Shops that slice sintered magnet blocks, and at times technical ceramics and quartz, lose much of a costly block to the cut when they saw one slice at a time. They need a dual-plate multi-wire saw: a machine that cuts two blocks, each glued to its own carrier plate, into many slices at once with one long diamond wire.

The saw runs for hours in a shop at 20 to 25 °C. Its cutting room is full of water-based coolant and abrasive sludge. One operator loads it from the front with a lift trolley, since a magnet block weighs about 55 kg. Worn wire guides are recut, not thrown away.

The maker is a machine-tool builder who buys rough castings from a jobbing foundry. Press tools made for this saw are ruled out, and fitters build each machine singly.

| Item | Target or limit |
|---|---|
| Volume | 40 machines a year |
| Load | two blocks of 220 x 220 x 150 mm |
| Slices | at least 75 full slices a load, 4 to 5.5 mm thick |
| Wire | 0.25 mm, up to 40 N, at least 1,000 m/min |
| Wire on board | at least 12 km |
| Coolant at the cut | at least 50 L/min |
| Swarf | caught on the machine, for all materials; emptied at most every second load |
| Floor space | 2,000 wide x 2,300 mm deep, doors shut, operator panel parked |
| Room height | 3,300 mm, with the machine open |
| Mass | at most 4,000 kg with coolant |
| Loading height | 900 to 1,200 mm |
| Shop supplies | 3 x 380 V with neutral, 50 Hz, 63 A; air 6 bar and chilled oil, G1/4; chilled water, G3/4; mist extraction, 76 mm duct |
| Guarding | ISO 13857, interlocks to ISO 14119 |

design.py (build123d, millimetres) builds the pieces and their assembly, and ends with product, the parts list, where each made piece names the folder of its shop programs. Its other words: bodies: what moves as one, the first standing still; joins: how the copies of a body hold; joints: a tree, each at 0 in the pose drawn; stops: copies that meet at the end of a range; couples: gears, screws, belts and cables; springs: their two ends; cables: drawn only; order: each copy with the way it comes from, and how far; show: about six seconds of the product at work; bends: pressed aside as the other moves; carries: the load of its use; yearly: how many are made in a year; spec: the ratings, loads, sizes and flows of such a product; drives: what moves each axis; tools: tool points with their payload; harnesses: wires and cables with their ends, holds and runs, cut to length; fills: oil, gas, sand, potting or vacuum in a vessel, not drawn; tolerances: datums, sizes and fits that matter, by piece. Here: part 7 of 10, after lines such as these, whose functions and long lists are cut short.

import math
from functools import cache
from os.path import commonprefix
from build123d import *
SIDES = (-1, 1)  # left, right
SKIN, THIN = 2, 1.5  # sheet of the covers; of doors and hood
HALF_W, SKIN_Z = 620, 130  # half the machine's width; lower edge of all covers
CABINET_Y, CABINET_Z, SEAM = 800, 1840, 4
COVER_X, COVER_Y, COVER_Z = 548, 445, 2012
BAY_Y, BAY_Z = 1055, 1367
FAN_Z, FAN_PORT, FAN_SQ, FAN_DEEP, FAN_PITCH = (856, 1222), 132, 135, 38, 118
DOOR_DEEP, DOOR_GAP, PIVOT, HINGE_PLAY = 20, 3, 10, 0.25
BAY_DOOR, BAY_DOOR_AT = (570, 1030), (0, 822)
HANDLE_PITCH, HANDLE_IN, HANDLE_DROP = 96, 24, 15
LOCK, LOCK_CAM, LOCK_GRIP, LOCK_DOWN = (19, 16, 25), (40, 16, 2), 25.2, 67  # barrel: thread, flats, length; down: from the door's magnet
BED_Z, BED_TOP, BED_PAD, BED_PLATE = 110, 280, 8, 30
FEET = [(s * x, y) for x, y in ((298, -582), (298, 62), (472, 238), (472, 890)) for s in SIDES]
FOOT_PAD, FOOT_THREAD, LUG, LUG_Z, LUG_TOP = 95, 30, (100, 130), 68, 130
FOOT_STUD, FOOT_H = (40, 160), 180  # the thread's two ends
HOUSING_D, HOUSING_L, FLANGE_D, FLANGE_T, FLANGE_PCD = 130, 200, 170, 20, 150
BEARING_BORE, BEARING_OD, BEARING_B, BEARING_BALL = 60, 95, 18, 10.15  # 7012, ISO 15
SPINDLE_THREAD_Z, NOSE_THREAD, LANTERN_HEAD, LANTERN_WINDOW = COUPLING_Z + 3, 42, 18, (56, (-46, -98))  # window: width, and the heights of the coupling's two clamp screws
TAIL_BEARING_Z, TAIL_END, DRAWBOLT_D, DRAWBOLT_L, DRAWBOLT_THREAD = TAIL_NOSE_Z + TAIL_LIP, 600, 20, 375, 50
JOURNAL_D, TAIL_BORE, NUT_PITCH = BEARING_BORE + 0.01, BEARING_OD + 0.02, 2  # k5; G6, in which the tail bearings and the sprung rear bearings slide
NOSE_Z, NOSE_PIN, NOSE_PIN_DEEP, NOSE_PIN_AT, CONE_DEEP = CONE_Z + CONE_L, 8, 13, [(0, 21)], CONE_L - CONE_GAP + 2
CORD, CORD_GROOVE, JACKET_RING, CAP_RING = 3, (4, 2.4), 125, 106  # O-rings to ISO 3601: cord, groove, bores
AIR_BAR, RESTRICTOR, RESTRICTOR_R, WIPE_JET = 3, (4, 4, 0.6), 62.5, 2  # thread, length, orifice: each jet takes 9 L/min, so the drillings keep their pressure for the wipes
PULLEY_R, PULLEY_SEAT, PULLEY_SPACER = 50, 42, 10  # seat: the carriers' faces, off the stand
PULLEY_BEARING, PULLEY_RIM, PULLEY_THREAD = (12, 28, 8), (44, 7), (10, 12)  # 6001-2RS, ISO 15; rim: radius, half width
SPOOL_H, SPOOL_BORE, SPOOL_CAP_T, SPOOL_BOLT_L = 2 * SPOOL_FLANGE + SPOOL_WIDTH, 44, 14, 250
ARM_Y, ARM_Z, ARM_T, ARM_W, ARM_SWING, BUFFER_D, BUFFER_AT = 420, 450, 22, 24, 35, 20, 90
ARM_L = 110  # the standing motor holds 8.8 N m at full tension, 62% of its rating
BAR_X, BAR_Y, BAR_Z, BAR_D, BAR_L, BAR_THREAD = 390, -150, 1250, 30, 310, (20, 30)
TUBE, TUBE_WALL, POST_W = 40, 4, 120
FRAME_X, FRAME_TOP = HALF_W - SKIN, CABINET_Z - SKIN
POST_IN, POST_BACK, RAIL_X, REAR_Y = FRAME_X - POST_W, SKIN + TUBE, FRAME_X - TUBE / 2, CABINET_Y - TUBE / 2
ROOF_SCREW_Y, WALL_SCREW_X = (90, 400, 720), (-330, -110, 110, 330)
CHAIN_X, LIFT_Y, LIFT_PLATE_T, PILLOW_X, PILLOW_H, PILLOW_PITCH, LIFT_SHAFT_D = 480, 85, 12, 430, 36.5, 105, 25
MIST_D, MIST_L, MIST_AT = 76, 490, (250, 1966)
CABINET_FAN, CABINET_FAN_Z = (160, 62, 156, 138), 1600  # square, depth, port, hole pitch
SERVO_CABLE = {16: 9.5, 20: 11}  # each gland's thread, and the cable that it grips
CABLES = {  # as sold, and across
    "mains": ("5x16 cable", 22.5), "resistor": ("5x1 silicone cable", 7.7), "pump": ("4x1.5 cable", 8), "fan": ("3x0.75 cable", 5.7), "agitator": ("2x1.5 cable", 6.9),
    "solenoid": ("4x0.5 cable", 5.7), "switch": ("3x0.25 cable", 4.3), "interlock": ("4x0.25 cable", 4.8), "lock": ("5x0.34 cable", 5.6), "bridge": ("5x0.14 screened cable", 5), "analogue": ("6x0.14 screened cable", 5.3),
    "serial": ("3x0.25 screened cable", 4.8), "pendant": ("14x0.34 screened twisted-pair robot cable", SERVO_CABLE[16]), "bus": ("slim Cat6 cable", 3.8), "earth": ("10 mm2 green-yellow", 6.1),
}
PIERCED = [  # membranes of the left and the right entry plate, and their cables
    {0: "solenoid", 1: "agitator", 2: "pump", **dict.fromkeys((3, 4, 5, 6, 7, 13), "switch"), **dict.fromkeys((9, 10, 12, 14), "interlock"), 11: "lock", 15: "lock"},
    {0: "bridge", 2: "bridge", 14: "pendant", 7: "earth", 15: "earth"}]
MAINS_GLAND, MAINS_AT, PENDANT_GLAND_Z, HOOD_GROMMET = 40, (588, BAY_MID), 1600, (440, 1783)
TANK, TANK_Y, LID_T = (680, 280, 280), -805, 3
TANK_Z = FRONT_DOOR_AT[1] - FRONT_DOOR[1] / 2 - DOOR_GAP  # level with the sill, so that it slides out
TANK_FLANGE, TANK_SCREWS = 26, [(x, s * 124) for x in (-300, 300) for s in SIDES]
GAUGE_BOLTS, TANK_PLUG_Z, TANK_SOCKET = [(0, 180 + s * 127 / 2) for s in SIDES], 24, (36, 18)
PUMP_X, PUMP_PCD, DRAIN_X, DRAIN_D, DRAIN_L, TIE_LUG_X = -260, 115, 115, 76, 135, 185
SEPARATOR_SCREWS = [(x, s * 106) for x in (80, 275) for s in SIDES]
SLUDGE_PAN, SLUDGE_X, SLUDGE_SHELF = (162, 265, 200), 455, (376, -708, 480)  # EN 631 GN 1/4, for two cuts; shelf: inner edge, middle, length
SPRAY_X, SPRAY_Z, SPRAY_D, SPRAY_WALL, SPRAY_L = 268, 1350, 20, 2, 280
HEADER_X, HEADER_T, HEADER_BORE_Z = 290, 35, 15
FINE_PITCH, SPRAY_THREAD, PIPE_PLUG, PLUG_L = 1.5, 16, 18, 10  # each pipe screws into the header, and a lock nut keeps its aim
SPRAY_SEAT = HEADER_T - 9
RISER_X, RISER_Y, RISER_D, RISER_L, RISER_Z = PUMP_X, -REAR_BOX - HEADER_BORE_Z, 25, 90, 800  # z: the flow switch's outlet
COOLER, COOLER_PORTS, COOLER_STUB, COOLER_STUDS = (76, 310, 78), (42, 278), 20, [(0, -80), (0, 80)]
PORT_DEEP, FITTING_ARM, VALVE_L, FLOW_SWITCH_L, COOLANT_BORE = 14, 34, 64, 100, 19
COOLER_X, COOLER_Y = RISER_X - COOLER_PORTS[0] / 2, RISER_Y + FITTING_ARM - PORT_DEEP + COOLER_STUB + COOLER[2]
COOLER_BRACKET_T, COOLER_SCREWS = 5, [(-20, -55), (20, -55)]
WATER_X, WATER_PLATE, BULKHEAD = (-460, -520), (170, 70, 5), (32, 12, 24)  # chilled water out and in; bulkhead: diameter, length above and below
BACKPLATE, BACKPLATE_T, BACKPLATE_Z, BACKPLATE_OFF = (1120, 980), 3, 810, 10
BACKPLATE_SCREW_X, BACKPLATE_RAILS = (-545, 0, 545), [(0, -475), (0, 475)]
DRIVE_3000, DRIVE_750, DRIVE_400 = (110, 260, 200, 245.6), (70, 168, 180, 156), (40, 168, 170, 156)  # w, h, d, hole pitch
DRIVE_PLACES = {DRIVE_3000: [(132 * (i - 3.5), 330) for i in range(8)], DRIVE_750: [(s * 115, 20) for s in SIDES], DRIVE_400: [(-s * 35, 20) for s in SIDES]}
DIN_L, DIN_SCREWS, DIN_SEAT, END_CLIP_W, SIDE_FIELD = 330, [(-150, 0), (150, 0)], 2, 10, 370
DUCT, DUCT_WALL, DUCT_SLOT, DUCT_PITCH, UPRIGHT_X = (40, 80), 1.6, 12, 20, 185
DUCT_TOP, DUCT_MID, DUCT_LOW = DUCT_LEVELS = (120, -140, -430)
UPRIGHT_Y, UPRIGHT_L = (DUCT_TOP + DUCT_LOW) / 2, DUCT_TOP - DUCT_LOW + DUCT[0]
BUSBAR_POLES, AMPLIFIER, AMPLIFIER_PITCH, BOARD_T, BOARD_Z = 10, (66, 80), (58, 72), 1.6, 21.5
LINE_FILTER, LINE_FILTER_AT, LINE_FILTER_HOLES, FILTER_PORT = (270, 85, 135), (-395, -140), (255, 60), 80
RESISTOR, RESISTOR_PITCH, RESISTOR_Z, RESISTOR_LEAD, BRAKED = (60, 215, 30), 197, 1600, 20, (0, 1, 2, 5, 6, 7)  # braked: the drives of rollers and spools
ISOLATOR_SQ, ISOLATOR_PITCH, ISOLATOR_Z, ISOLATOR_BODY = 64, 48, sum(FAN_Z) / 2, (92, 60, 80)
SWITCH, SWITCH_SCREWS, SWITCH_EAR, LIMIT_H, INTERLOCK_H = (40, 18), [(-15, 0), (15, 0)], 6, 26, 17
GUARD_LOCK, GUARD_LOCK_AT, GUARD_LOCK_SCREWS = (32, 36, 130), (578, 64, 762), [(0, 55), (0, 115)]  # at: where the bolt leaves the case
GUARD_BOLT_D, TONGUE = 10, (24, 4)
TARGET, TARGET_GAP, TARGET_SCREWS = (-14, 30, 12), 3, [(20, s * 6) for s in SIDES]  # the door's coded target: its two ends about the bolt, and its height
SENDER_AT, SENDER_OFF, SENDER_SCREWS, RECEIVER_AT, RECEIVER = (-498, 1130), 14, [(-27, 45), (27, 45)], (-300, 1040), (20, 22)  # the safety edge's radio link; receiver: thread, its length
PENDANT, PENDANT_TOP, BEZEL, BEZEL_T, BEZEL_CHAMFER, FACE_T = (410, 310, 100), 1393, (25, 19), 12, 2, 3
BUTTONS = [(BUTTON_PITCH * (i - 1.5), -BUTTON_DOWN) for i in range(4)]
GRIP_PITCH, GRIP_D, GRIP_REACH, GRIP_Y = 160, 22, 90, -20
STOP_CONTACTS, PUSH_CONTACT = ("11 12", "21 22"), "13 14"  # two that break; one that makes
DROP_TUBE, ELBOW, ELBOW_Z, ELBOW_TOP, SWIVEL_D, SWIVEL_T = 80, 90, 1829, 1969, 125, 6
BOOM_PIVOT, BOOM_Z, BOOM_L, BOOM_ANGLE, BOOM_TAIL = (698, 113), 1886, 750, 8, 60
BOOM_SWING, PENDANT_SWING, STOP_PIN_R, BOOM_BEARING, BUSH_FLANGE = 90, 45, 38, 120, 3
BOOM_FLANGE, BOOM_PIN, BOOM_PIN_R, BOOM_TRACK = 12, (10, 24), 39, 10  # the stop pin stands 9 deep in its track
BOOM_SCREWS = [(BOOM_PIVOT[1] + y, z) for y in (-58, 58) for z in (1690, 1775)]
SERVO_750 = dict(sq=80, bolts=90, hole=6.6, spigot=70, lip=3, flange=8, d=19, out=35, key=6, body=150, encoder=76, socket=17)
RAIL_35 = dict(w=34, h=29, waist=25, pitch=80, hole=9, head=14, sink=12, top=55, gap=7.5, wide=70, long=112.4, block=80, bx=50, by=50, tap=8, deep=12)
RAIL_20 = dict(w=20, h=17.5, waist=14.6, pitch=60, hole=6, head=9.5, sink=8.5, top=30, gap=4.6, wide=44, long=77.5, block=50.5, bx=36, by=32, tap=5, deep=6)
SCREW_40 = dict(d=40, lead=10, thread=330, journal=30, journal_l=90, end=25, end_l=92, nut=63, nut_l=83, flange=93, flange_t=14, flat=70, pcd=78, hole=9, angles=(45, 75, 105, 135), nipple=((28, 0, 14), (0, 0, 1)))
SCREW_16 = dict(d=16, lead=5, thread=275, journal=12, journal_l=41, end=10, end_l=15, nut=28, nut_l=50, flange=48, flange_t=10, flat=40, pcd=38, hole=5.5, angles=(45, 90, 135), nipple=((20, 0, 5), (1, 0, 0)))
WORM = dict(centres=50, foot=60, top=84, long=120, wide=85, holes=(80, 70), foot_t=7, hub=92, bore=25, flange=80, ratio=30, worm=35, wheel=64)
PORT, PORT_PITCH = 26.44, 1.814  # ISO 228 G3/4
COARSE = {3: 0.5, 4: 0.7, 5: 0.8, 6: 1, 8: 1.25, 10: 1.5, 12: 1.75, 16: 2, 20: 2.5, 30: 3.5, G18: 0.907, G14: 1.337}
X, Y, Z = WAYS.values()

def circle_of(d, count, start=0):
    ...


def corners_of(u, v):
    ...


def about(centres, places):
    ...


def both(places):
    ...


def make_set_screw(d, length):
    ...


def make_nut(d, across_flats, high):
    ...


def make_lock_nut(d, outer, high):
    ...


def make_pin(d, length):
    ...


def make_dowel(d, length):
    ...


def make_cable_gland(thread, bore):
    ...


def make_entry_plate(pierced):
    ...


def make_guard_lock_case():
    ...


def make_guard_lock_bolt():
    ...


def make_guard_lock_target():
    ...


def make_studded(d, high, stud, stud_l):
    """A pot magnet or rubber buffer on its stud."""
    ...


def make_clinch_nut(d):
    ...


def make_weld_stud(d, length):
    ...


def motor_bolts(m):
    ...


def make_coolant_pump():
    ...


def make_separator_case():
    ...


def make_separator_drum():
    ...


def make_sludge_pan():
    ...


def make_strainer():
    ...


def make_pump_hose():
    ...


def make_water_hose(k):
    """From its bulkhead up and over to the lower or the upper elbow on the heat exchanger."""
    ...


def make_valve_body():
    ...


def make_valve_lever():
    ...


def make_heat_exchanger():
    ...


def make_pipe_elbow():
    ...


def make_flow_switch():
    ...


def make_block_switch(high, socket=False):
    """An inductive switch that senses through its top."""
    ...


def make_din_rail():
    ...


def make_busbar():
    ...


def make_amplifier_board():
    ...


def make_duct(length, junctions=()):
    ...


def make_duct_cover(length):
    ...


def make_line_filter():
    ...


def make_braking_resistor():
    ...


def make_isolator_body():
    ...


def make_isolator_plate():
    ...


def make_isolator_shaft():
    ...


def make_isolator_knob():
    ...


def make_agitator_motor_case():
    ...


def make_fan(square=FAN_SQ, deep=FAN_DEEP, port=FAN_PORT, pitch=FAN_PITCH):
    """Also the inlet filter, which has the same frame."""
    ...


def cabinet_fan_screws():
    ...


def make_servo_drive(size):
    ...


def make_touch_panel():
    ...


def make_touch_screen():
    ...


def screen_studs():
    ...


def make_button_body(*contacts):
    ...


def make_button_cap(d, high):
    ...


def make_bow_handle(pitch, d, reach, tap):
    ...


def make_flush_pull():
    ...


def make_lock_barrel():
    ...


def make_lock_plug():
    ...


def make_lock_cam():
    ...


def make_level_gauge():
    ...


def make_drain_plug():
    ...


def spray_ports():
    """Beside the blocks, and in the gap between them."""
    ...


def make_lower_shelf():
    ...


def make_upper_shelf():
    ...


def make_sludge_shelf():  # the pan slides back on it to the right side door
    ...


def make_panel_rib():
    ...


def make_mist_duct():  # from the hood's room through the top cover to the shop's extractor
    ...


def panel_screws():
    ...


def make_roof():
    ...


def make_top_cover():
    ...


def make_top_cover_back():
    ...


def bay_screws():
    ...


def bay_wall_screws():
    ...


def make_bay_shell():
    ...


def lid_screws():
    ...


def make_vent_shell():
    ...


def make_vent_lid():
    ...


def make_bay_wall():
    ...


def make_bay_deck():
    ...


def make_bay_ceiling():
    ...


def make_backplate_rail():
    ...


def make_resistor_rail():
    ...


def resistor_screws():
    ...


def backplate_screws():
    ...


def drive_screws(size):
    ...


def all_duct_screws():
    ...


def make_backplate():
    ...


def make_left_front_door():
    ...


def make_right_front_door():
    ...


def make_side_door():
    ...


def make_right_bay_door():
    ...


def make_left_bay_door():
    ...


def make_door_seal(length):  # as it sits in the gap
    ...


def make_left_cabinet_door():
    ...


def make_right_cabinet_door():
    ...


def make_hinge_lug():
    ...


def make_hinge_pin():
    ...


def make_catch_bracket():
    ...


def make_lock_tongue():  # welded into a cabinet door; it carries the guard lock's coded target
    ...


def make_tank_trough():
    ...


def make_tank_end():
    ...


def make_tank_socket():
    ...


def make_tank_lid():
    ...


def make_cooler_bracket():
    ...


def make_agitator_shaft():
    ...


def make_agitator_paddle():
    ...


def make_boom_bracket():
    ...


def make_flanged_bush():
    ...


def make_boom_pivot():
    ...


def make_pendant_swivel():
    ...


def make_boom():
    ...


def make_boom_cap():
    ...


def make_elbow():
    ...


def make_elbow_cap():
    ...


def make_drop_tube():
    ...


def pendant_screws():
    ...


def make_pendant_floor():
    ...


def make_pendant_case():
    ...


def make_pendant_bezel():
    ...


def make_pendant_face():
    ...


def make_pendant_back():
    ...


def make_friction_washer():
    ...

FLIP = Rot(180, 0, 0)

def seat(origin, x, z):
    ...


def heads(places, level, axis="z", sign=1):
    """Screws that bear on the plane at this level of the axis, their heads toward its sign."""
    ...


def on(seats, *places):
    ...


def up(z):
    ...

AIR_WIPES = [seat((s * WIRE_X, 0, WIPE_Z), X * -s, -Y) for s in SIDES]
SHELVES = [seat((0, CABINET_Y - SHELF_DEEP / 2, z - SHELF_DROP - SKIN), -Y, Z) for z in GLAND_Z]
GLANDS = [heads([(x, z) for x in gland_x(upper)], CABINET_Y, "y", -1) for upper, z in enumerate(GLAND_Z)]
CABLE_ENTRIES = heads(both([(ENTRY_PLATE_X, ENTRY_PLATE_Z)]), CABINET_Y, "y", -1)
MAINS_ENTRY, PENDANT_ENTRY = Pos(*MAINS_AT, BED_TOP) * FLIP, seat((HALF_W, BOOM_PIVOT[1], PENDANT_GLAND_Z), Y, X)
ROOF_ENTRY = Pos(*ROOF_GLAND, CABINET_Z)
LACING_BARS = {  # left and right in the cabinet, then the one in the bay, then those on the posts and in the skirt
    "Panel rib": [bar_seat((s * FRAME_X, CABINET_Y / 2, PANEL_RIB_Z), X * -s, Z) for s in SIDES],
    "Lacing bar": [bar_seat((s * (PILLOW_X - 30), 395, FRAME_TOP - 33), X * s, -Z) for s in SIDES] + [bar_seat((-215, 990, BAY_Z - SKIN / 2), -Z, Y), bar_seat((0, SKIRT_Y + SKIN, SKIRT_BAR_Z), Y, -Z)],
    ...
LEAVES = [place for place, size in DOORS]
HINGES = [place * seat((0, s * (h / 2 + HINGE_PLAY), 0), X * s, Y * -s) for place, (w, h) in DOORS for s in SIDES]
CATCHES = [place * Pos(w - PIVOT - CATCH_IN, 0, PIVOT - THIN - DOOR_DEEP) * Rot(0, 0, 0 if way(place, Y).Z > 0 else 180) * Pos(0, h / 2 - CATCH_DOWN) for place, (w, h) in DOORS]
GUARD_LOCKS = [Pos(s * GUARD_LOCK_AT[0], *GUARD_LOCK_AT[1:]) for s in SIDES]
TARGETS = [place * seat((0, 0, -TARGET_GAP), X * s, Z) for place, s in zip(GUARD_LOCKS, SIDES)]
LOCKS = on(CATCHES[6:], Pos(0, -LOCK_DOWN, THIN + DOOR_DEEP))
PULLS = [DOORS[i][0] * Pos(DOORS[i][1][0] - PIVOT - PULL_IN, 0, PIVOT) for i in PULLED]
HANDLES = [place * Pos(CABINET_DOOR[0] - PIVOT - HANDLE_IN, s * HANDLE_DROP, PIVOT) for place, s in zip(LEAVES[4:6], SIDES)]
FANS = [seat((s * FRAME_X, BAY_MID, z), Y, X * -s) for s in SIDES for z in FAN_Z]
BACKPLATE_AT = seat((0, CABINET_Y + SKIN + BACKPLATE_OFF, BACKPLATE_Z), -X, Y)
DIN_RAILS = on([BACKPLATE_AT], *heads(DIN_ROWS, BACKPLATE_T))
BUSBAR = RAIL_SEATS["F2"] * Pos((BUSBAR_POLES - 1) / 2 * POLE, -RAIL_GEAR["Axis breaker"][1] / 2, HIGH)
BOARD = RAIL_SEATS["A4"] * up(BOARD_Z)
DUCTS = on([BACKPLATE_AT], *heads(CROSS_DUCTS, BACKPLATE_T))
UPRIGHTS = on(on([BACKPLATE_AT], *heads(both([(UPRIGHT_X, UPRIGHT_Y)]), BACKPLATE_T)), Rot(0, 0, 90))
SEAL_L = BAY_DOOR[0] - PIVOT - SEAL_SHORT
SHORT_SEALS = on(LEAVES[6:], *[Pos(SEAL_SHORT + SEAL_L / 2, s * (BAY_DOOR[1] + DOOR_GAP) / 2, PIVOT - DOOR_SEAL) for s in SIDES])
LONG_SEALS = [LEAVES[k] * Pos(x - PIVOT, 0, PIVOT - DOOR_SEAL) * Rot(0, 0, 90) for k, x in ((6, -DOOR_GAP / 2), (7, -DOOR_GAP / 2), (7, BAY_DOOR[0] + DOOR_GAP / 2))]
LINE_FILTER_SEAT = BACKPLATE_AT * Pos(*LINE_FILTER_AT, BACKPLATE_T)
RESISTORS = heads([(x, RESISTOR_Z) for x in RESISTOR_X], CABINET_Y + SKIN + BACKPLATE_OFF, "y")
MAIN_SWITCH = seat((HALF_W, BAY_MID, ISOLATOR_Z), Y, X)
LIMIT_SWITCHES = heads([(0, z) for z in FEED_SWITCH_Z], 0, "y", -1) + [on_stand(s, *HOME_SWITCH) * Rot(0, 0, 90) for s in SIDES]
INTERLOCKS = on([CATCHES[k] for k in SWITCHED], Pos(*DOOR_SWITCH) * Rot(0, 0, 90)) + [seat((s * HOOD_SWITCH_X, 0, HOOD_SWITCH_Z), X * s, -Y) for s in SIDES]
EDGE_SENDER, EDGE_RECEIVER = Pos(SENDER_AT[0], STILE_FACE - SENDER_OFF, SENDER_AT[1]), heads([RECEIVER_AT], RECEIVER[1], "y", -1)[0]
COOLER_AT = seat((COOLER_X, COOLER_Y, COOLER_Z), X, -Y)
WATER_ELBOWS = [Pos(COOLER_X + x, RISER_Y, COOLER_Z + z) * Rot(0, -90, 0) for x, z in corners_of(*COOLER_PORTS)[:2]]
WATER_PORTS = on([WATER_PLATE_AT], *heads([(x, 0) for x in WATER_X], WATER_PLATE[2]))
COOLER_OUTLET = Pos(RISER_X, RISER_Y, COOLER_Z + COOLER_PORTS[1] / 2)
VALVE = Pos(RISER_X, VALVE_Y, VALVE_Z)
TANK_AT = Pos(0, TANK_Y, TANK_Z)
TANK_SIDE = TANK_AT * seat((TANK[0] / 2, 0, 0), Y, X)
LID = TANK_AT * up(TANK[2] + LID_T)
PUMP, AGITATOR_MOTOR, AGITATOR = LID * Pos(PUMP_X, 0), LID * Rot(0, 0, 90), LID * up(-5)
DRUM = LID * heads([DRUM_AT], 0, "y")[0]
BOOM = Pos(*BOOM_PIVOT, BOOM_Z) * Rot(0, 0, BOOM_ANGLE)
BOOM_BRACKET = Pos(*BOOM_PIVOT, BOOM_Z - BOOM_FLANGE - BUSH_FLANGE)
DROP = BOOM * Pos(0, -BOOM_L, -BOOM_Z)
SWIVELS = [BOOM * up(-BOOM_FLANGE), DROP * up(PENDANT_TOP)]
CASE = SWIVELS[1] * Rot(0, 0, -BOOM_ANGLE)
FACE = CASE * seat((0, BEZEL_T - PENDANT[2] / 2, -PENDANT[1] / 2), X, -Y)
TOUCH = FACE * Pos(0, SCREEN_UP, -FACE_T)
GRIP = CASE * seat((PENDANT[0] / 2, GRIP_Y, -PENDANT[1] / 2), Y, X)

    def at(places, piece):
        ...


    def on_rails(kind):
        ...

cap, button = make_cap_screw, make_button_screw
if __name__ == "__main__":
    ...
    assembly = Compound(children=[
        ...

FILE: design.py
        *at(LACING_BARS["Panel rib"], make_panel_rib()),  # Panel rib
        *at([place for s in SIDES for place in heads(panel_screws(), s * HALF_W, "x", s)], button(5, 10)),  # Button screw M5x10
        up(FRAME_TOP) * make_roof(),  # Roof-1
        up(CABINET_Z) * make_top_cover(),  # Top cover-1
        seat((0, COVER_Y, CABINET_Z), X, -Y) * make_top_cover_back(),  # Top cover back-1
        heads([MIST_AT], -1, "y")[0] * make_mist_duct(),  # Mist duct-1
        *at([Pos(s * RAIL_X, y, CABINET_Z + SKIN * (y < COVER_Y)) for s in SIDES for y in ROOF_SCREW_Y], button(5, 10)),  # Button screw M5x10

        Pos() * make_bay_shell(),  # Bay shell-1
        Pos(0, CABINET_Y) * make_bay_wall(),  # Bay wall-1
        SHELVES[0] * make_lower_shelf(),  # Lower shelf-1
        SHELVES[1] * make_upper_shelf(),  # Upper shelf-1
        *at([*GLANDS[0], PENDANT_ENTRY, ROOF_ENTRY], make_cable_gland(16, SERVO_CABLE[16])),  # Small gland
        *at(GLANDS[1], make_cable_gland(20, SERVO_CABLE[20])),  # Large gland
        MAINS_ENTRY * make_cable_gland(MAINS_GLAND, CABLES["mains"][1]),  # Mains gland-1
        *at(on([*GLANDS[0], PENDANT_ENTRY, ROOF_ENTRY, *AIR_WIPES], up(-SKIN) * FLIP), make_nut(16, 19, 3)),  # Small gland nut
        *at(on([*GLANDS[1], EDGE_RECEIVER * up(RECEIVER[1])], up(-SKIN) * FLIP), make_nut(20, 24, 3)),  # Large gland nut
        MAINS_ENTRY * up(-SKIN) * FLIP * make_nut(MAINS_GLAND, 46, 5),  # Mains gland nut-1
        CABLE_ENTRIES[0] * make_entry_plate(PIERCED[0]),  # Left entry plate-1
        CABLE_ENTRIES[1] * make_entry_plate(PIERCED[1]),  # Right entry plate-1
        up(BED_TOP) * make_bay_deck(),  # Bay deck-1
        up(BAY_Z - SKIN / 2) * make_bay_ceiling(),  # Bay ceiling-1
        Pos() * make_vent_shell(),  # Vent shell-1
        Pos() * make_vent_lid(),  # Vent lid-1
        *at(heads(lid_screws(), BAY_Y, "y"), button(4, 8)),  # Button screw M4x8, thread lock patch
        *at(heads([(x, FRAME_TOP - TUBE / 2) for x in WALL_SCREW_X], 0, "y", -1) + heads(bay_wall_screws(), CABINET_Y + SKIN, "y"), button(5, 10)),  # Button screw M5x10
        *at(heads(bay_screws(), CABINET_Y - TUBE_WALL, "y", -1), cap(6, 16)),  # Cap screw M6x16
        *at(heads(bay_screws(), CABINET_Y + SKIN, "y"), make_clinch_nut(6)),  # Bay nut
        *at(FANS[:2], make_fan()),  # Fan
        *at(FANS[2:], make_fan()),  # Inlet filter
        heads([(0, CABINET_FAN_Z)], CABINET_Y + SKIN, "y")[0] * make_fan(*CABINET_FAN),  # Cabinet fan-1
        *at(on(FANS, *heads(corners_of(FAN_PITCH, FAN_PITCH), -SKIN, sign=-1)) + heads(cabinet_fan_screws(), CABINET_Y, "y", -1), button(4, 10)),  # Button screw M4x10, thread lock patch
        BACKPLATE_AT * make_backplate(),  # Backplate-1
        *at(on([BACKPLATE_AT], *heads(BACKPLATE_RAILS, -BACKPLATE_OFF)), make_backplate_rail()),  # Backplate rail
        *at(on([BACKPLATE_AT], *heads(backplate_screws(), BACKPLATE_T)), cap(8, 12)),  # Backplate screw
        *at(on([BACKPLATE_AT], *heads(DRIVE_PLACES[DRIVE_3000], BACKPLATE_T)), make_servo_drive(DRIVE_3000)),  # Large servo drive
        *at(on([BACKPLATE_AT], *heads(DRIVE_PLACES[DRIVE_750], BACKPLATE_T)), make_servo_drive(DRIVE_750)),  # Medium servo drive
        *at(on([BACKPLATE_AT], *heads(DRIVE_PLACES[DRIVE_400], BACKPLATE_T)), make_servo_drive(DRIVE_400)),  # Small servo drive
        *at(on([BACKPLATE_AT], *heads(drive_screws(DRIVE_3000), BACKPLATE_T + 4)), cap(5, 10)),  # Cap screw M5x10, thread lock patch
        *at(on([BACKPLATE_AT], *heads(drive_screws(DRIVE_750) + drive_screws(DRIVE_400), BACKPLATE_T + 4)), cap(4, 12)),  # Cap screw M4x12
        *at(DIN_RAILS, make_din_rail()),  # Top-hat rail

        *at(on(DIN_RAILS, *heads(DIN_SCREWS, 1)) + on([LINE_FILTER_SEAT], *heads(corners_of(*LINE_FILTER_HOLES), 2)), button(5, 8)),  # Button screw M5x8, thread lock patch
        *on_rails("Rail end clip"),  # Rail end clip
        *on_rails("Controller"),  # Controller
        *on_rails("Analogue module"),  # Analogue module
        *on_rails("Safety controller"),  # Safety controller
        *on_rails("Interface relay"),  # Interface relay
        *on_rails("Power supply"),  # Power supply
        *on_rails("Fuse module"),  # Fuse module
        *on_rails("Main breaker"),  # Main breaker
        *on_rails("Drive breaker"),  # Drive breaker
        *on_rails("Pump breaker"),  # Pump breaker
        *on_rails("Axis breaker"),  # Axis breaker
        *on_rails("Supply breaker"),  # Supply breaker
        *on_rails("Fan breaker"),  # Fan breaker
        *on_rails("Main contactor"),  # Main contactor
        *on_rails("Pump contactor"),  # Pump contactor
        *on_rails("Earth terminals"),  # Earth terminals
        *on_rails("Neutral terminals"),  # Neutral terminals
        *on_rails("Pendant terminals"),  # Pendant terminals
        *on_rails("Pump terminals"),  # Pump terminals
        *on_rails("Control terminals"),  # Control terminals
        *on_rails("Sensor terminals"),  # Sensor terminals
        *on_rails("Door terminals"),  # Door terminals
        *on_rails("Fan terminals"),  # Fan terminals
        *on_rails("Board carrier"),  # Board carrier
        BOARD * make_amplifier_board(),  # Amplifier board-1
        *at(on([BOARD], *heads(corners_of(*AMPLIFIER_PITCH), BOARD_T)), cap(3, 6)),  # Cap screw M3x6
        BUSBAR * make_busbar(),  # Comb busbar-1
        *at(DUCTS, make_duct(DIN_L)),  # Cross duct
        *at(DUCTS, make_duct_cover(DIN_L)),  # Cross duct cover
        *at(UPRIGHTS, make_duct(UPRIGHT_L, [y - UPRIGHT_Y for y in DUCT_LEVELS])),  # Upright duct
        *at(UPRIGHTS, make_duct_cover(UPRIGHT_L)),  # Upright duct cover
        *at(on([BACKPLATE_AT], *heads(all_duct_screws(), BACKPLATE_T + DUCT_WALL)), button(4, 8)),  # Button screw M4x8, thread lock patch
        LINE_FILTER_SEAT * make_line_filter(),  # Line filter-1
        *at(heads(about([(0, RESISTOR_Z)], resistor_screws()), CABINET_Y + SKIN, "y"), make_resistor_rail()),  # Resistor rail
        *at(RESISTORS, make_braking_resistor()),  # Braking resistor
        *at(on(RESISTORS, *heads(resistor_screws(), 2)), button(5, 10)),  # Button screw M5x10
        MAIN_SWITCH * make_isolator_body(),  # Main switch body-1
        MAIN_SWITCH * make_isolator_plate(),  # Main switch plate-1
        MAIN_SWITCH * make_isolator_shaft(),  # Main switch shaft-1
        MAIN_SWITCH * make_isolator_knob(),  # Main switch knob-1
        MAIN_SWITCH * seat((6.5, 0, 17), Y, X) * make_set_screw(4, 4),  # Knob set screw-1
        *at(on([MAIN_SWITCH], *heads(corners_of(ISOLATOR_PITCH, ISOLATOR_PITCH), 6)), button(4, 16)),  # Main switch screw
        *at(LIMIT_SWITCHES, make_block_switch(LIMIT_H, socket=True)),  # Limit switch
        *at(INTERLOCKS, make_block_switch(INTERLOCK_H)),  # Interlock switch
        *at(on(LIMIT_SWITCHES + INTERLOCKS, *heads(SWITCH_SCREWS, SWITCH_EAR)), cap(4, 12)),  # Cap screw M4x12

        LEAVES[0] * make_left_front_door(),  # Left front door-1
        LEAVES[1] * make_right_front_door(),  # Right front door-1
        *at(LEAVES[2:4], make_side_door()),  # Side door
        LEAVES[4] * make_left_cabinet_door(),  # Left cabinet door-1
        LEAVES[5] * make_right_cabinet_door(),  # Right cabinet door-1
        LEAVES[6] * make_left_bay_door(),  # Left bay door-1
        LEAVES[7] * make_right_bay_door(),  # Right bay door-1
        *at(SHORT_SEALS, make_door_seal(SEAL_L)),  # Short door seal
        *at(LONG_SEALS, make_door_seal(BAY_DOOR[1])),  # Long door seal
        *at(LOCKS, make_lock_barrel()),  # Lock barrel
        *at(LOCKS, make_lock_plug()),  # Lock plug
        *at(on(LOCKS, up(-LOCK_GRIP)), make_lock_cam()),  # Lock cam
        *at(on(LOCKS, up(-LOCK_GRIP - LOCK_CAM[2]) * FLIP), button(4, 8)),  # Button screw M4x8, thread lock patch
        *at(on(LOCKS, up(-THIN) * FLIP), make_nut(LOCK[0], 22, 3)),  # Barrel nut
        *at(HINGES, make_hinge_lug()),  # Hinge lug
        *at(HINGES, make_hinge_pin()),  # Hinge pin
        *at(CATCHES, make_catch_bracket()),  # Catch bracket
        *at(CATCHES, make_studded(16, DOOR_DEEP, 5, 6)),  # Door magnet
        *at(GUARD_LOCKS, make_guard_lock_case()),  # Guard lock case
        *at(GUARD_LOCKS, make_guard_lock_bolt()),  # Guard lock bolt
        *at(on(GUARD_LOCKS, *heads(GUARD_LOCK_SCREWS, POST_BACK + GUARD_LOCK[1] - GUARD_LOCK_AT[1], "y")), cap(5, 50)),  # Cap screw M5x50
        *at(on(TARGETS, up(-TARGET[2])), make_lock_tongue()),  # Lock tongue
        *at(TARGETS, make_guard_lock_target()),  # Coded target
        *at(on(TARGETS, *heads(TARGET_SCREWS, -TARGET[2] - TONGUE[1], sign=-1)), button(4, 10)),  # Button screw M4x10, thread lock patch
        *at(PULLS, make_flush_pull()),  # Flush pull
        *at(HANDLES, make_bow_handle(HANDLE_PITCH, 10, 22, 5)),  # Door handle
        *at(on(HANDLES, *heads([(0, s * HANDLE_PITCH / 2) for s in SIDES], -THIN, sign=-1)), button(5, 10)),  # Button screw M5x10, thread lock patch

        TANK_AT * make_tank_trough(),  # Tank trough-1
        *at(on([TANK_AT], Pos(), Rot(0, 0, 180)), make_tank_end()),  # Tank end
        *at(on([TANK_AT], *heads(TANK_SCREWS, TANK[2] - SKIN, sign=-1)), make_clinch_nut(5)),  # Tank nut
        TANK_SIDE * Pos(0, TANK_PLUG_Z) * make_tank_socket(),  # Tank socket-1
        TANK_SIDE * Pos(0, TANK_PLUG_Z, TANK_SOCKET[1]) * make_drain_plug(),  # Drain plug-1
        TANK_SIDE * make_level_gauge(),  # Level gauge-1
        *at(on([TANK_SIDE], *heads(GAUGE_BOLTS, -SKIN, sign=-1)), make_nut(10, 16, 8.4)),  # Gauge nut
        LID * up(-LID_T) * make_tank_lid(),  # Tank lid-1
        *at(on([LID], *heads(TANK_SCREWS, 0)), button(5, 10)),  # Button screw M5x10
        LID * make_separator_case(),  # Separator case-1
        DRUM * make_separator_drum(),  # Separator drum-1
        *at(on([LID], *heads(SEPARATOR_SCREWS, 4)), button(5, 10)),  # Button screw M5x10
        seat((*SLUDGE_SHELF[:2], TANK_Z - TUBE), Y, -Z) * make_sludge_shelf(),  # Sludge shelf-1
        Pos(SLUDGE_X, TANK_Y, TANK_Z - TUBE + 3) * make_sludge_pan(),  # Sludge pan-1
        PUMP * Rot(0, 0, 90) * make_coolant_pump(),  # Coolant pump-1
        *at(on([PUMP], *heads(circle_of(PUMP_PCD, 4, 45), 10)), cap(6, 16)),  # Cap screw M6x16
        AGITATOR_MOTOR * make_agitator_motor_case(),  # Agitator motor case-1
        LID * up(-25) * make_pin(12, 55),  # Agitator motor shaft-1
        *at(on([LID], *heads(circle_of(45, 4, 45), -LID_T, sign=-1)), button(5, 10)),  # Button screw M5x10, thread lock patch
        AGITATOR * make_agitator_shaft(),  # Agitator shaft-1
        AGITATOR * seat((12, 0, -10), Y, X) * make_set_screw(6, 6),  # Agitator set screw-1
        AGITATOR * seat((0, -LID_T / 2, -220), X, Y) * make_agitator_paddle(),  # Agitator paddle-1
        Pos(RISER_X, 0) * make_pump_hose(),  # Pump hose-1
        VALVE * Pos(0, -VALVE_L / 2) * make_strainer(),  # Strainer-1
        VALVE * make_valve_body(),  # Valve body-1
        VALVE * make_valve_lever(),  # Valve lever-1
        Pos(COOLER_X, COOLER_Y, BED_TOP) * make_cooler_bracket(),  # Cooler bracket-1
        *at(heads(about([(COOLER_X, COOLER_Y)], COOLER_SCREWS), BED_TOP + COOLER_BRACKET_T), cap(10, 25)),  # Cap screw M10x25
        COOLER_AT * make_heat_exchanger(),  # Heat exchanger-1
        *at(on([COOLER_AT], *heads(COOLER_STUDS, -COOLER_BRACKET_T, sign=-1)), make_nut(8, 13, 6.8)),  # Nut M8
        *at([COOLER_OUTLET, *WATER_ELBOWS], make_pipe_elbow()),  # Pipe elbow
        WATER_PORTS[0] * up(BULKHEAD[1]) * make_water_hose(0),  # Water outlet hose-1
        WATER_PORTS[1] * up(BULKHEAD[1]) * make_water_hose(1),  # Water inlet hose-1
        COOLER_OUTLET * up(FITTING_ARM) * make_flow_switch(),  # Flow switch-1

        BOOM_BRACKET * make_boom_bracket(),  # Boom bracket-1
        *at(heads(BOOM_SCREWS, HALF_W + 16, "x"), cap(10, 30)),  # Boom bracket screw
        *at(on([BOOM_BRACKET], up(0), up(-BOOM_BEARING) * FLIP), make_flanged_bush()),  # Boom bush
        SWIVELS[0] * make_boom_pivot(),  # Boom pivot-1
        BOOM_BRACKET * up(-BOOM_BEARING - BUSH_FLANGE) * FLIP * make_lock_nut(50, 70, 22),  # Boom lock nut-1
        BOOM * make_boom(),  # Boom-1
        BOOM * seat((0, BOOM_TAIL, DROP_TUBE / 2), X, Y) * make_boom_cap(),  # Boom cap-1
        DROP * up(ELBOW_Z) * make_elbow(),  # Elbow-1
        DROP * up(ELBOW_TOP - 3) * make_elbow_cap(),  # Elbow cap-1
        SWIVELS[1] * up(SWIVEL_T) * make_drop_tube(),  # Drop tube-1
        SWIVELS[1] * make_pendant_swivel(),  # Pendant swivel-1
        SWIVELS[0] * Pos(0, BOOM_PIN_R, BOOM_FLANGE - BOOM_PIN[1]) * make_dowel(*BOOM_PIN),  # Dowel pin 10x24-5
        SWIVELS[1] * Pos(0, STOP_PIN_R, SWIVEL_T - 10) * make_dowel(6, 10),  # Swivel stop pin-1
        CASE * make_pendant_case(),  # Pendant case-1
        CASE * make_pendant_floor(),  # Pendant floor-1
        CASE * up(-SKIN) * FLIP * make_friction_washer(),  # Friction washer-1
        CASE * up(-SKIN - 2) * FLIP * make_lock_nut(40, 58, 20),  # Pendant lock nut-1
        FACE * make_pendant_bezel(),  # Pendant bezel-1
        FACE * make_pendant_face(),  # Pendant face-1
        FACE * up(BEZEL_T - PENDANT[2]) * make_pendant_back(),  # Pendant back-1
        *at(on([FACE], *heads(pendant_screws(), BEZEL_T - PENDANT[2], sign=-1)), cap(5, 95)),  # Pendant screw
        GRIP * make_bow_handle(GRIP_PITCH, GRIP_D, GRIP_REACH, 8),  # Pendant handle-1
        *at(on([GRIP], *heads([(0, s * GRIP_PITCH / 2) for s in SIDES], -SKIN, sign=-1)), cap(8, 16)),  # Pendant handle screw, thread lock patch
        TOUCH * make_touch_panel(),  # Touch panel-1
        TOUCH * make_touch_screen(),  # Touch screen-1
        *at(on([TOUCH], *heads(screen_studs(), 0, sign=-1)), make_weld_stud(4, 10)),  # Weld stud M4x10
        *at(on([TOUCH], *heads(screen_studs(), -3, sign=-1)), make_nut(4, 7, 3.2)),  # Nut M4
        FACE * Pos(*BUTTONS[0]) * make_button_body(*STOP_CONTACTS),  # Emergency stop body-1
        FACE * Pos(*BUTTONS[0]) * make_button_cap(40, 30),  # Emergency stop head-1
        *at(on([FACE], *heads(BUTTONS[1:], 0)), make_button_body(PUSH_CONTACT)),  # Push button body
        *at(on([FACE], *heads(BUTTONS[1:], 0)), make_button_cap(23, 11)),  # Push button cap
        *at(on([FACE], *heads(BUTTONS, -FACE_T, sign=-1)), make_nut(22, 27, 5)),  # Button nut
    ])


# ======== Pieces

PAINT, FRAME_PAINT, BRUSHED = "#ccd4e2 paint", "#8d96a3 paint", "brushed stainless steel"
IRON, SHEET, MILD, STAINLESS, ALUMINIUM, C45, ALLOY = "cast iron", "steel DC01", "mild steel S235", "stainless steel 304", "aluminium 6061-T6", "steel C45", "alloy steel 42CrMo4"


def threads(d, start, end, places=((0, 0),), axis="z", male=False, pitch=None):
    return [{"male": male, "d": d, "pitch": pitch or COARSE[d], "from": a.position, "to": b.position} for a, b in zip(heads(places, start, axis), heads(places, end, axis))]


def made(material, finish, *names, **more):
    return {name: {"folder": name.lower().replace(" ", "_").replace("-", "_"), "material": material, "finish": finish, **more} for name in names}


def bought(sold_as, material, finish, grams, **more):
    return {"bought": sold_as, "material": material, "finish": finish, "grams": grams, **more}


def port(mouth, inward, places=((0, 0),), axis="z", male=False):
    return threads(PORT, mouth, mouth + inward * PORT_DEEP, places, axis, male, PORT_PITCH)


def servo(name, sold_as, case, shaft):
    return {f"{name} case": bought(sold_as, "aluminium and steel", "black paint", case), f"{name} shaft": bought(sold_as, C45, "steel", shaft)}


def guide(name, sold_as, r, rail, carriage):
    return {f"{name} rail": bought(sold_as, "bearing steel", "ground steel", rail),
            f"{name} carriage": bought(sold_as, "bearing steel", "ground steel", carriage, threads=threads(r["tap"], r["top"], r["top"] - r["deep"], corners_of(r["bx"], r["by"])))}


def screw_set(name, b, support, pitch, screw, nut, housing, inner, lock_nut):
    sold_as = f"ball screw and nut {b['d']} x {b['lead']}, thread {b['thread']} long"
    return {f"{name} ball screw": bought(sold_as, "bearing steel", "bright steel", screw, threads=threads(b["d"], 0, b["thread"], male=True, pitch=b["lead"]) + threads(b["journal"], -b["journal_l"], -0.7 * b["journal_l"], male=True, pitch=pitch)),
            f"{name} ball nut": bought(sold_as, "bearing steel", "grey steel", nut, threads=threads(b["d"], b["flange_t"] - b["nut_l"], b["flange_t"], pitch=b["lead"])),
            f"{name} support housing": bought(support, C45, "blackened steel", housing),
            f"{name} support inner ring": bought(support, "bearing steel", "ground steel", inner),
            f"{name} lock nut": precision_nut(b["journal"], pitch, 2 * b["journal"] // 3, lock_nut)}


def precision_nut(d, pitch, high, grams):
    return bought(f"precision lock nut M{d} x {pitch}", ALLOY, "blackened steel", grams, threads=threads(d, 0, high, pitch=pitch))


# Short screws on what moves or shakes have a polyamide patch to DIN 267-28: a liquid lock would craze the panes and the filter cassettes.
STANDARD = {
    "ISO4762 M16x65": ["Column screw"], "ISO4762 M16x70": ["Roller frame screw"],
    "ISO4762 M12x35": ["Wedge screw"], "ISO4762 M12x40": ["Stand screw"], "ISO4762 M12x55": ["Idler screw"], "ISO4762 M12x45": ["Spool stand screw"],
    "ISO4762 M10x25": ["Cap screw M10x25"], "ISO4762 M10x30": ["Boom bracket screw"], "ISO4762 M10x40": ["Feed bracket screw"], "ISO4762 M10x45": ["Ram screw"],
    "ISO4762 M10x50": ["Cap screw M10x50"], "ISO4762 M10x55": ["Cap screw M10x55"], "ISO4762 M10x60": ["Table screw"],
    "ISO4762 M8x12": ["Backplate screw"], "ISO4762 M8x16": ["Pendant handle screw, thread lock patch"], "ISO4762 M8x20": ["Cap screw M8x20, thread lock patch"], "ISO4762 M8x25": ["Cap screw M8x25"],
    "ISO4762 M8x35": ["Cap screw M8x35"], "ISO4762 M8x50": ["Cap screw M8x50"], "ISO4762 M6x12": ["Earth screw"],
    "ISO4762 M6x16": ["Cap screw M6x16"], "ISO4762 M6x25": ["Arm clamp screw"], "ISO4762 M6x30": ["Cap screw M6x30"], "ISO4762 M6x45": ["Header screw"],
    "ISO4762 M5x10": ["Cap screw M5x10, thread lock patch"], "ISO4762 M5x16": ["Cap screw M5x16"], "ISO4762 M5x14": ["Stile screw"],
    "ISO4762 M5x20": ["Cap screw M5x20"], "ISO4762 M5x95": ["Pendant screw"], "ISO4762 M4x20": ["Traverse support screw"],
    "ISO7380 M6x16": ["Wiper screw"], "ISO7380 M5x8": ["Button screw M5x8, thread lock patch"], "ISO7380 M4x8": ["Button screw M4x8, thread lock patch"], "ISO7380 M4x10": ["Button screw M4x10, thread lock patch"],
    "ISO7380 M4x16": ["Main switch screw"], "ISO4762 M4x12": ["Cap screw M4x12"], "ISO4026 M4x4": ["Knob set screw"], "ISO4032 M8": ["Nut M8"],
    "ISO7380 M5x10": ["Button screw M5x10", "Button screw M5x10, thread lock patch"],
    "ISO4026 M6x10": ["Set screw M6x10"], "ISO4026 M6x6": ["Agitator set screw"], "ISO4026 M5x5": ["Bearing set screw"], "ISO2338 6x10": ["Swivel stop pin"], "ISO2338 10x24": ["Dowel pin 10x24"],
    "ISO4032 M30": ["Foot nut"], "CLINCH M6": ["Bay nut"], "CLINCH M5": ["Tank nut"], "ISO4032 M10": ["Gauge nut"], "ISO4032 M4": ["Nut M4"], "BEARING 6001": ["Pulley bearing outer ring", "Pulley bearing inner ring"],
    "ISO4017 M8x45": ["Jack screw"], "ISO4762 M5x50": ["Cap screw M5x50"], "ISO7380 M6x12": ["Button screw M6x12"], "ISO2338 12x60": ["Column dowel"], "ISO2338 8x20": ["Nose pin"],
    f"ORING {JACKET_RING}x{CORD}": ["Jacket O-ring"], f"ORING {CAP_RING}x{CORD}": ["Cap O-ring"], "ISO4762 M3x6": ["Cap screw M3x6"], "ISO4032 M6": ["Earth nut"],
    "ISO7380 M6x8": ["Hood screw, thread lock patch"],
}
# A standard part that serves in several places is one line of the parts list. Its copies are numbered on from one use to the next.
USES = {
    "Cap screw M10x25": {"Latch screw": 2, "Frame screw": 4, "Bearer screw": 4, "Cooler bracket screw": 2}, "Cap screw M10x50": {"Feed support screw": 4, "Pillow block screw": 4},
    "Cap screw M10x55": {"Cartridge screw": 24, "Tail screw": 16}, "Cap screw M8x20, thread lock patch": {"Gearbox screw": 8, "Chain lug screw": 4},
    "Cap screw M8x25": {"Spindle motor screw": 24, "Tension motor screw": 8}, "Cap screw M8x35": {"Feed rail screw": 14, "Knee screw": 16, "Feed nut screw": 8},
    "Cap screw M6x16": {"Brake motor screw": 8, "Catch solenoid screw": 2, "Bay screw": 12, "Pump screw": 4}, "Cap screw M6x30": {"Traverse head screw": 8, "Rail stop screw": 8},
    "Cap screw M5x10, thread lock patch": {"Air unit screw": 2, "Flag screw": 2, "Large drive screw": 16},
    "Cap screw M5x16": {"Slide screw": 8, "Traverse motor screw": 8, "Hood rail screw": 38}, "Cap screw M5x20": {"Sensor screw": 8, "Traverse rail screw": 8, "Traverse nut screw": 12},
    "Cap screw M5x50": {"Supply block screw": 2, "Guard lock screw": 4}, "Cap screw M4x12": {"Sender screw": 2, "Small drive screw": 8, "Switch screw": 24}, "Cap screw M3x6": {"Lip screw": 24, "Board screw": 4},
    "Cap screw M8x50": {"Feed stop screw": 4, "Entry clamp screw": 2}, "Button screw M6x12": {"Cable tray screw": 11, "Skirt screw": 6},
    "Button screw M5x10": {"Chain guard screw": 6, "Strip foot screw": 8, "Hatch screw": 4, "Panel screw": 28, "Roof screw": 6, "Wall screw": 12, "Resistor screw": 12, "Tank lid screw": 4, "Separator screw": 4},
    "Button screw M5x10, thread lock patch": {"Door handle screw": 4, "Agitator motor screw": 4}, "Button screw M5x8, thread lock patch": {"Name plate screw": 2, "Window screw": 36, "Switchgear screw": 14},
    "Button screw M4x10, thread lock patch": {"Fan screw": 20, "Target screw": 4}, "Button screw M4x8, thread lock patch": {"Vent lid screw": 4, "Duct screw": 16, "Lock cam screw": 2},
    "Set screw M6x10": {"Sprocket set screw": 2, "Ratchet set screw": 1}, "Dowel pin 10x24": {"Driving pin": 4, "Boom stop pin": 1},
    "Nut M8": {"Jack nut": 2, "Cooler nut": 2}, "Nut M4": {"Distributor nut": 2, "Screen nut": 4},
    "Weld stud M4x10": {"Distributor stud": 2, "Screen stud": 4},
}
FIRST_COPY = {use: (part, sum(list(uses.values())[:i])) for part, uses in USES.items() for i, use in enumerate(uses)}
SPLASHED = ["Pulley bearing outer ring", "Pulley bearing inner ring", "Cap screw M3x6", "Cap screw M4x12", "Cap screw M5x10, thread lock patch", "Cap screw M5x16", "Cap screw M6x16", "Cap screw M6x30",
            "Cap screw M8x20, thread lock patch", "Cap screw M10x25", "Cap screw M10x55", "Button screw M5x8, thread lock patch", "Button screw M5x10", "Button screw M5x10, thread lock patch",
            "Table screw", "Wedge screw", "Header screw", "Cap screw M8x50", "Stile screw", "Hood screw, thread lock patch", "Wiper screw", "Agitator set screw", "Gauge nut"]  # ISO 3506 A2-80
SERVO_3_KW = "AC servo motor 130 flange, 3 kW, 2000 rpm, 4000 rpm top, encoder on the motor cable"
GEARBOX = "worm gearbox 050, ratio 30, bore 25, servo flange 80, 84 N m"
SPINDLE_BEARING = "angular contact bearing 7012, 60 x 95 x 18, 15 deg, P4, universally matched, sealed on both sides, greased for life"
PILLOW_BLOCK, IDLER = "pillow block UCP205, bore 25, with set screws", "idler sprocket 08B-1, 15 teeth, with ball bearing, bore 12"
BALL_VALVE, ISOLATOR = "ball valve G3/4, 64 long, female, with lever", "main switch 63 A, 4-pole with earth terminal, lockable, plate 64 x 64"
CATCH_SOLENOID = "locking solenoid actuator 24 V 18 W, bolt 14, stroke 10, spring-extended, with position switch"
SEPARATOR = "magnetic drum separator 60 L/min, rare-earth drum 110 x 190, with gear motor 24 V 20 W, 4 rpm, 10 N m, sockets M12 T-coded in and out"
CAM_LOCK = "quarter-turn panel lock, barrel M19 x 25, screwed cam 40, keyed alike"
GUARD_LOCK_SOLD = "guard locking switch with solenoid actuator 24 V 6 W, bolt 10, stroke 10, spring-locked, 1300 N, RFID reading head, two channels for shut and locked, with lead"
TOUCH_PANEL, STOP_BUTTON, PUSH_BUTTON = "open-frame touch panel 11 inch, 24 V 10 W", "emergency stop 22 mm, head 40, twist release, 2 NC", "push button 22 mm, momentary, 1 NO"

PIECES = {
    **made(IRON, "dark grey paint", "Bed", threads=threads(FOOT_THREAD, LUG_Z, LUG_TOP, FEET)),
    **made(IRON, FRAME_PAINT, "Column", "Knee", "Feed bracket", "Spool stand"),
    **made(IRON, FRAME_PAINT, "Roller frame", threads=threads(20, BAR_Y, BAR_Y + 34, both([(BAR_X, BAR_Z)]), "y")),
    **made(IRON, "nickel", "Table"),
    **made(C45, "blackened steel", "Foot", threads=threads(FOOT_THREAD, *FOOT_STUD, male=True)),
    **made(C45, "blackened steel", "Feed stop", "Lantern", "Bearing spacer", "Spindle sleeve", "Bearing cover", "Spool disc", "Spool cap", "Spool housing", "Take-up block", "Ratchet wheel"),
    **made(C45, "nickel", "Ram", "Drive housing", "Tail housing", "Tail cap", "Roller core", "Chain lug", "Rail stop", "Hood flag"),
    **made(ALLOY, "ground steel", "Drive spindle", threads=threads(DRAWBOLT_D, NOSE_Z, NOSE_Z - NOSE_THREAD) + threads(BEARING_BORE, SPINDLE_THREAD_Z, -FLANGE_T, male=True, pitch=NUT_PITCH)),
    **made(ALLOY, "ground steel", "Tail spindle", threads=threads(BEARING_BORE, TAIL_END, TAIL_BEARING_Z + 2 * BEARING_B, male=True, pitch=NUT_PITCH)),
    **made(ALLOY, "blackened steel", "Drawbolt", threads=threads(DRAWBOLT_D, -DRAWBOLT_L, DRAWBOLT_THREAD - DRAWBOLT_L, male=True)),
    **made(ALLOY, "blackened steel", "Spool bolt", threads=threads(DRAWBOLT_D, -SPOOL_BOLT_L, DRAWBOLT_THREAD - SPOOL_BOLT_L, male=True)),
    **made("stainless steel 420", "ground steel", "Work plate", "Wedge"),
    **made("cast polyurethane", "#c98a2b rubber", "Roller coat", "Pulley tyre"),
    **made(ALLOY, "zinc steel", "Spool"),
    **made(MILD, "zinc steel", "Pillow riser", "Cooler bracket"),
    **made(C45, "bright steel", "Lift shaft"),
    **made(MILD, FRAME_PAINT, "Stand plate", "Stand foot", "Stand rib"),
    **made(ALUMINIUM, "anodised aluminium", "Traverse head", "Pulley hub", "Supply block", "Pendant bezel"),
    **made(ALUMINIUM, "anodised aluminium", "Tension arm", threads=threads(10, ARM_T, 0, [(-ARM_L, 0)])),
    **made(ALUMINIUM, "anodised aluminium", "Traverse slide", threads=threads(10, PULLEY_SEAT - RAIL_20["top"], 0)),
    **made(ALUMINIUM, "anodised aluminium", "Entry clamp", threads=threads(10, 0, -14)),
    **made("stainless steel 303", "stainless steel", "Pulley pin", threads=threads(PULLEY_THREAD[0], -PULLEY_THREAD[1], 0, male=True)),
    **made("stainless steel 303", "stainless steel", "Hinge pin", threads=threads(5, -7, 0, male=True)),
    **made("stainless steel 303", "stainless steel", "Guide bar", threads=threads(BAR_THREAD[0], -BAR_THREAD[1], 0, male=True)),
    **made("stainless steel 303", "stainless steel", "Pulley spacer", "Slinger"),
    **made(STAINLESS, "stainless steel", "Spray header", threads=threads(SPRAY_D, HEADER_T, SPRAY_SEAT - 0.5, spray_ports(), pitch=FINE_PITCH)),
    **made(STAINLESS, "stainless steel", "Spray pipe", threads=threads(SPRAY_D, 0, SPRAY_THREAD, male=True, pitch=FINE_PITCH)),
    **made(STAINLESS, "stainless steel", "Plate latch", "Riser", "Riser sleeve", "Drain pipe", "Tie lug", "Tray pan", "Tray rib", "Tray side", "Tray collar", "Tank trough", "Tank end", "Tank socket", "Tank lid", "Agitator shaft", "Agitator paddle"),
    **made(STAINLESS, BRUSHED, "Hood shell", "Hood band", "Band spacer", "Hood roof", "Hood rib", "Hood stiffener", "Hood stile", "Name plate", "Front surround", "Side surround", "Front window frame", "Side window frame", "Guide strip", "Splash wall", "Pendant face"),
    **made(STAINLESS, PAINT, "Rim band", "Rim ledge"),
    **made(STAINLESS, "stainless steel", "Stile web", "Rail shield", "Drip pan", "Lip strip", "Hatch collar", "Hatch cover"),
    **made(MILD, PAINT, "Post head", "Mist duct", "Water plate", "Lock tongue"),
    **made("PC", "#3c3e40 smoked plastic", "Front pane", "Side pane"),
    **made("rubber NBR", "black rubber", "Front gasket", "Side gasket"),
    **made("UHMW-PE", "black plastic", "Hood wiper"),
    **made("acetal (POM)", "black plastic", "Friction washer"),
    **made(MILD, PAINT, "Left post", "Right post", "Rear post", "Side member", "Roof member", "Front member", "Rear member", "Frame stay", "Lift plate", "Idler plate", "Boom backing plate", "Catch post", "Service plate", "Tank bearer", "Bearer plate", "Backplate rail", "Resistor rail",
           "Boom pivot", "Boom", "Boom cap", "Elbow", "Elbow cap", "Drop tube", "Pendant swivel"),
    **made(ALUMINIUM, PAINT, "Boom bracket"),
    **made(MILD, PAINT, "Hinge lug", threads=threads(5, 0, -10)),
    **made(SHEET, PAINT, "Skirt", "Skirt sill", "Side sill", "Sludge shelf", "Left panel", "Right panel", "Panel rib", "Roof", "Top cover", "Top cover back", "Bay shell", "Bay wall", "Lower shelf", "Upper shelf", "Bay deck", "Bay ceiling", "Vent shell", "Vent lid", "Catch bracket",
           "Pendant case", "Pendant floor", "Pendant back", "Left front door", "Right front door", "Side door", "Left cabinet door", "Right cabinet door", "Left bay door", "Right bay door"),
    **made("galvanised steel DX51D", "zinc steel", "Backplate", "Floor tray", "Column tray", "Tie rail"),
    **made(SHEET, "yellow paint", "Left chain guard", "Right chain guard"),
    **made(SHEET, PAINT, "Short lacing bar", "Lacing bar", "Fan lacing bar", "Long lacing bar"),
    **made("FR4", "green plastic", "Amplifier board"),

    **{name: {"bought": f"{size} stainless", "material": STAINLESS, "finish": "stainless steel"} if name in SPLASHED else {"bought": size} for size, names in STANDARD.items() for name in names},
    **servo("Spindle motor", SERVO_3_KW, 9570, 1100),
    **servo("Tension motor", SERVO_3_KW, 9570, 1100),
    **servo("Traverse motor", "AC servo motor 60 flange, 0.4 kW, 3000 rpm, encoder on the motor cable", 1131, 169),
    **servo("Brake motor", "AC servo motor 80 flange, 0.75 kW, 3000 rpm, brake 3.2 N m, encoder on the motor cable", 2506, 374),
    **guide("Feed", "profile rail and carriage 35, standard, 540 long, 49.5 kN", RAIL_35, 3400, 1450),
    **guide("Traverse", "profile rail and carriage 20, standard, 237.5 long, 17.8 kN", RAIL_20, 525, 300),
    **guide("Hood", "profile rail and carriage 20, hard-chrome plated, double end seals, lubricated for life from an oil reservoir, 1097.5 long, 17.8 kN", RAIL_20, 2420, 300),
    **screw_set("Feed", SCREW_40, "fixed screw support FK30, flange 117, pilot 75", 1.5, 3800, 1338, 1470, 253, 160),
    **screw_set("Traverse", SCREW_16, "fixed screw support FK12, flange 54, pilot 36", 1, 440, 220, 130, 25, 15),

    "Feed bracket dowel": bought("dowel pin with pulling thread M5, ISO 8735, 8 m6 x 40", "hardened steel", "ground steel", 14),
    "Gearbox housing": bought(GEARBOX, "aluminium", "blue paint", 2100, threads=threads(6, -WORM["flange"], 12 - WORM["flange"], about([(WORM["centres"], 0)], motor_bolts(SERVO_750)), "x")),
    "Gearbox hollow shaft": bought(GEARBOX, "cast iron and bronze", "steel", 710),
    "Gearbox worm": bought(GEARBOX, "case-hardening steel", "steel", 420),
    "Spindle bearing outer ring": bought(SPINDLE_BEARING, "bearing steel 100Cr6", "ground steel", 184),
    "Spindle bearing inner ring": bought(SPINDLE_BEARING, "bearing steel 100Cr6", "ground steel", 226),
    "Preload spring": bought("set of six ball-bearing disc springs 94 x 75.5 x 1, two packs of three, free height 8.4, 1000 N at 6.6", "spring steel", "blackened steel", 116),
    "Air restrictor": bought("screw-in orifice M4 x 4, bore 0.6, sealant-coated, hexagon socket 2", "brass", "brass", 0.3, threads=threads(RESTRICTOR[0], -RESTRICTOR[1], 0, male=True)),
    "Spindle lock nut": precision_nut(BEARING_BORE, 2, 26, 530),
    "Boom lock nut": precision_nut(50, 1.5, 22, 290),
    "Pendant lock nut": precision_nut(40, 1.5, 20, 200),
    "Spindle coupling": bought("bellows coupling 60 N m, 66 x 83, clamp hubs, bores 24 and 32", "aluminium and stainless steel", "aluminium", 562),
    "Traverse coupling": bought("bellows coupling 4.5 N m, 32 x 40, clamp hubs, bores 10 and 14", "aluminium and stainless steel", "aluminium", 58),
    "Pillow block": bought(PILLOW_BLOCK, IRON, "green paint", 690),
    "Pillow block inner ring": bought(PILLOW_BLOCK, "bearing steel", "ground steel", 110, threads=threads(5, 17, LIFT_SHAFT_D / 2, [(0, 16.7)], "y")),
    "Lift key": bought("parallel key DIN 6885 A 8 x 7 x 25", C45, "steel", 10),
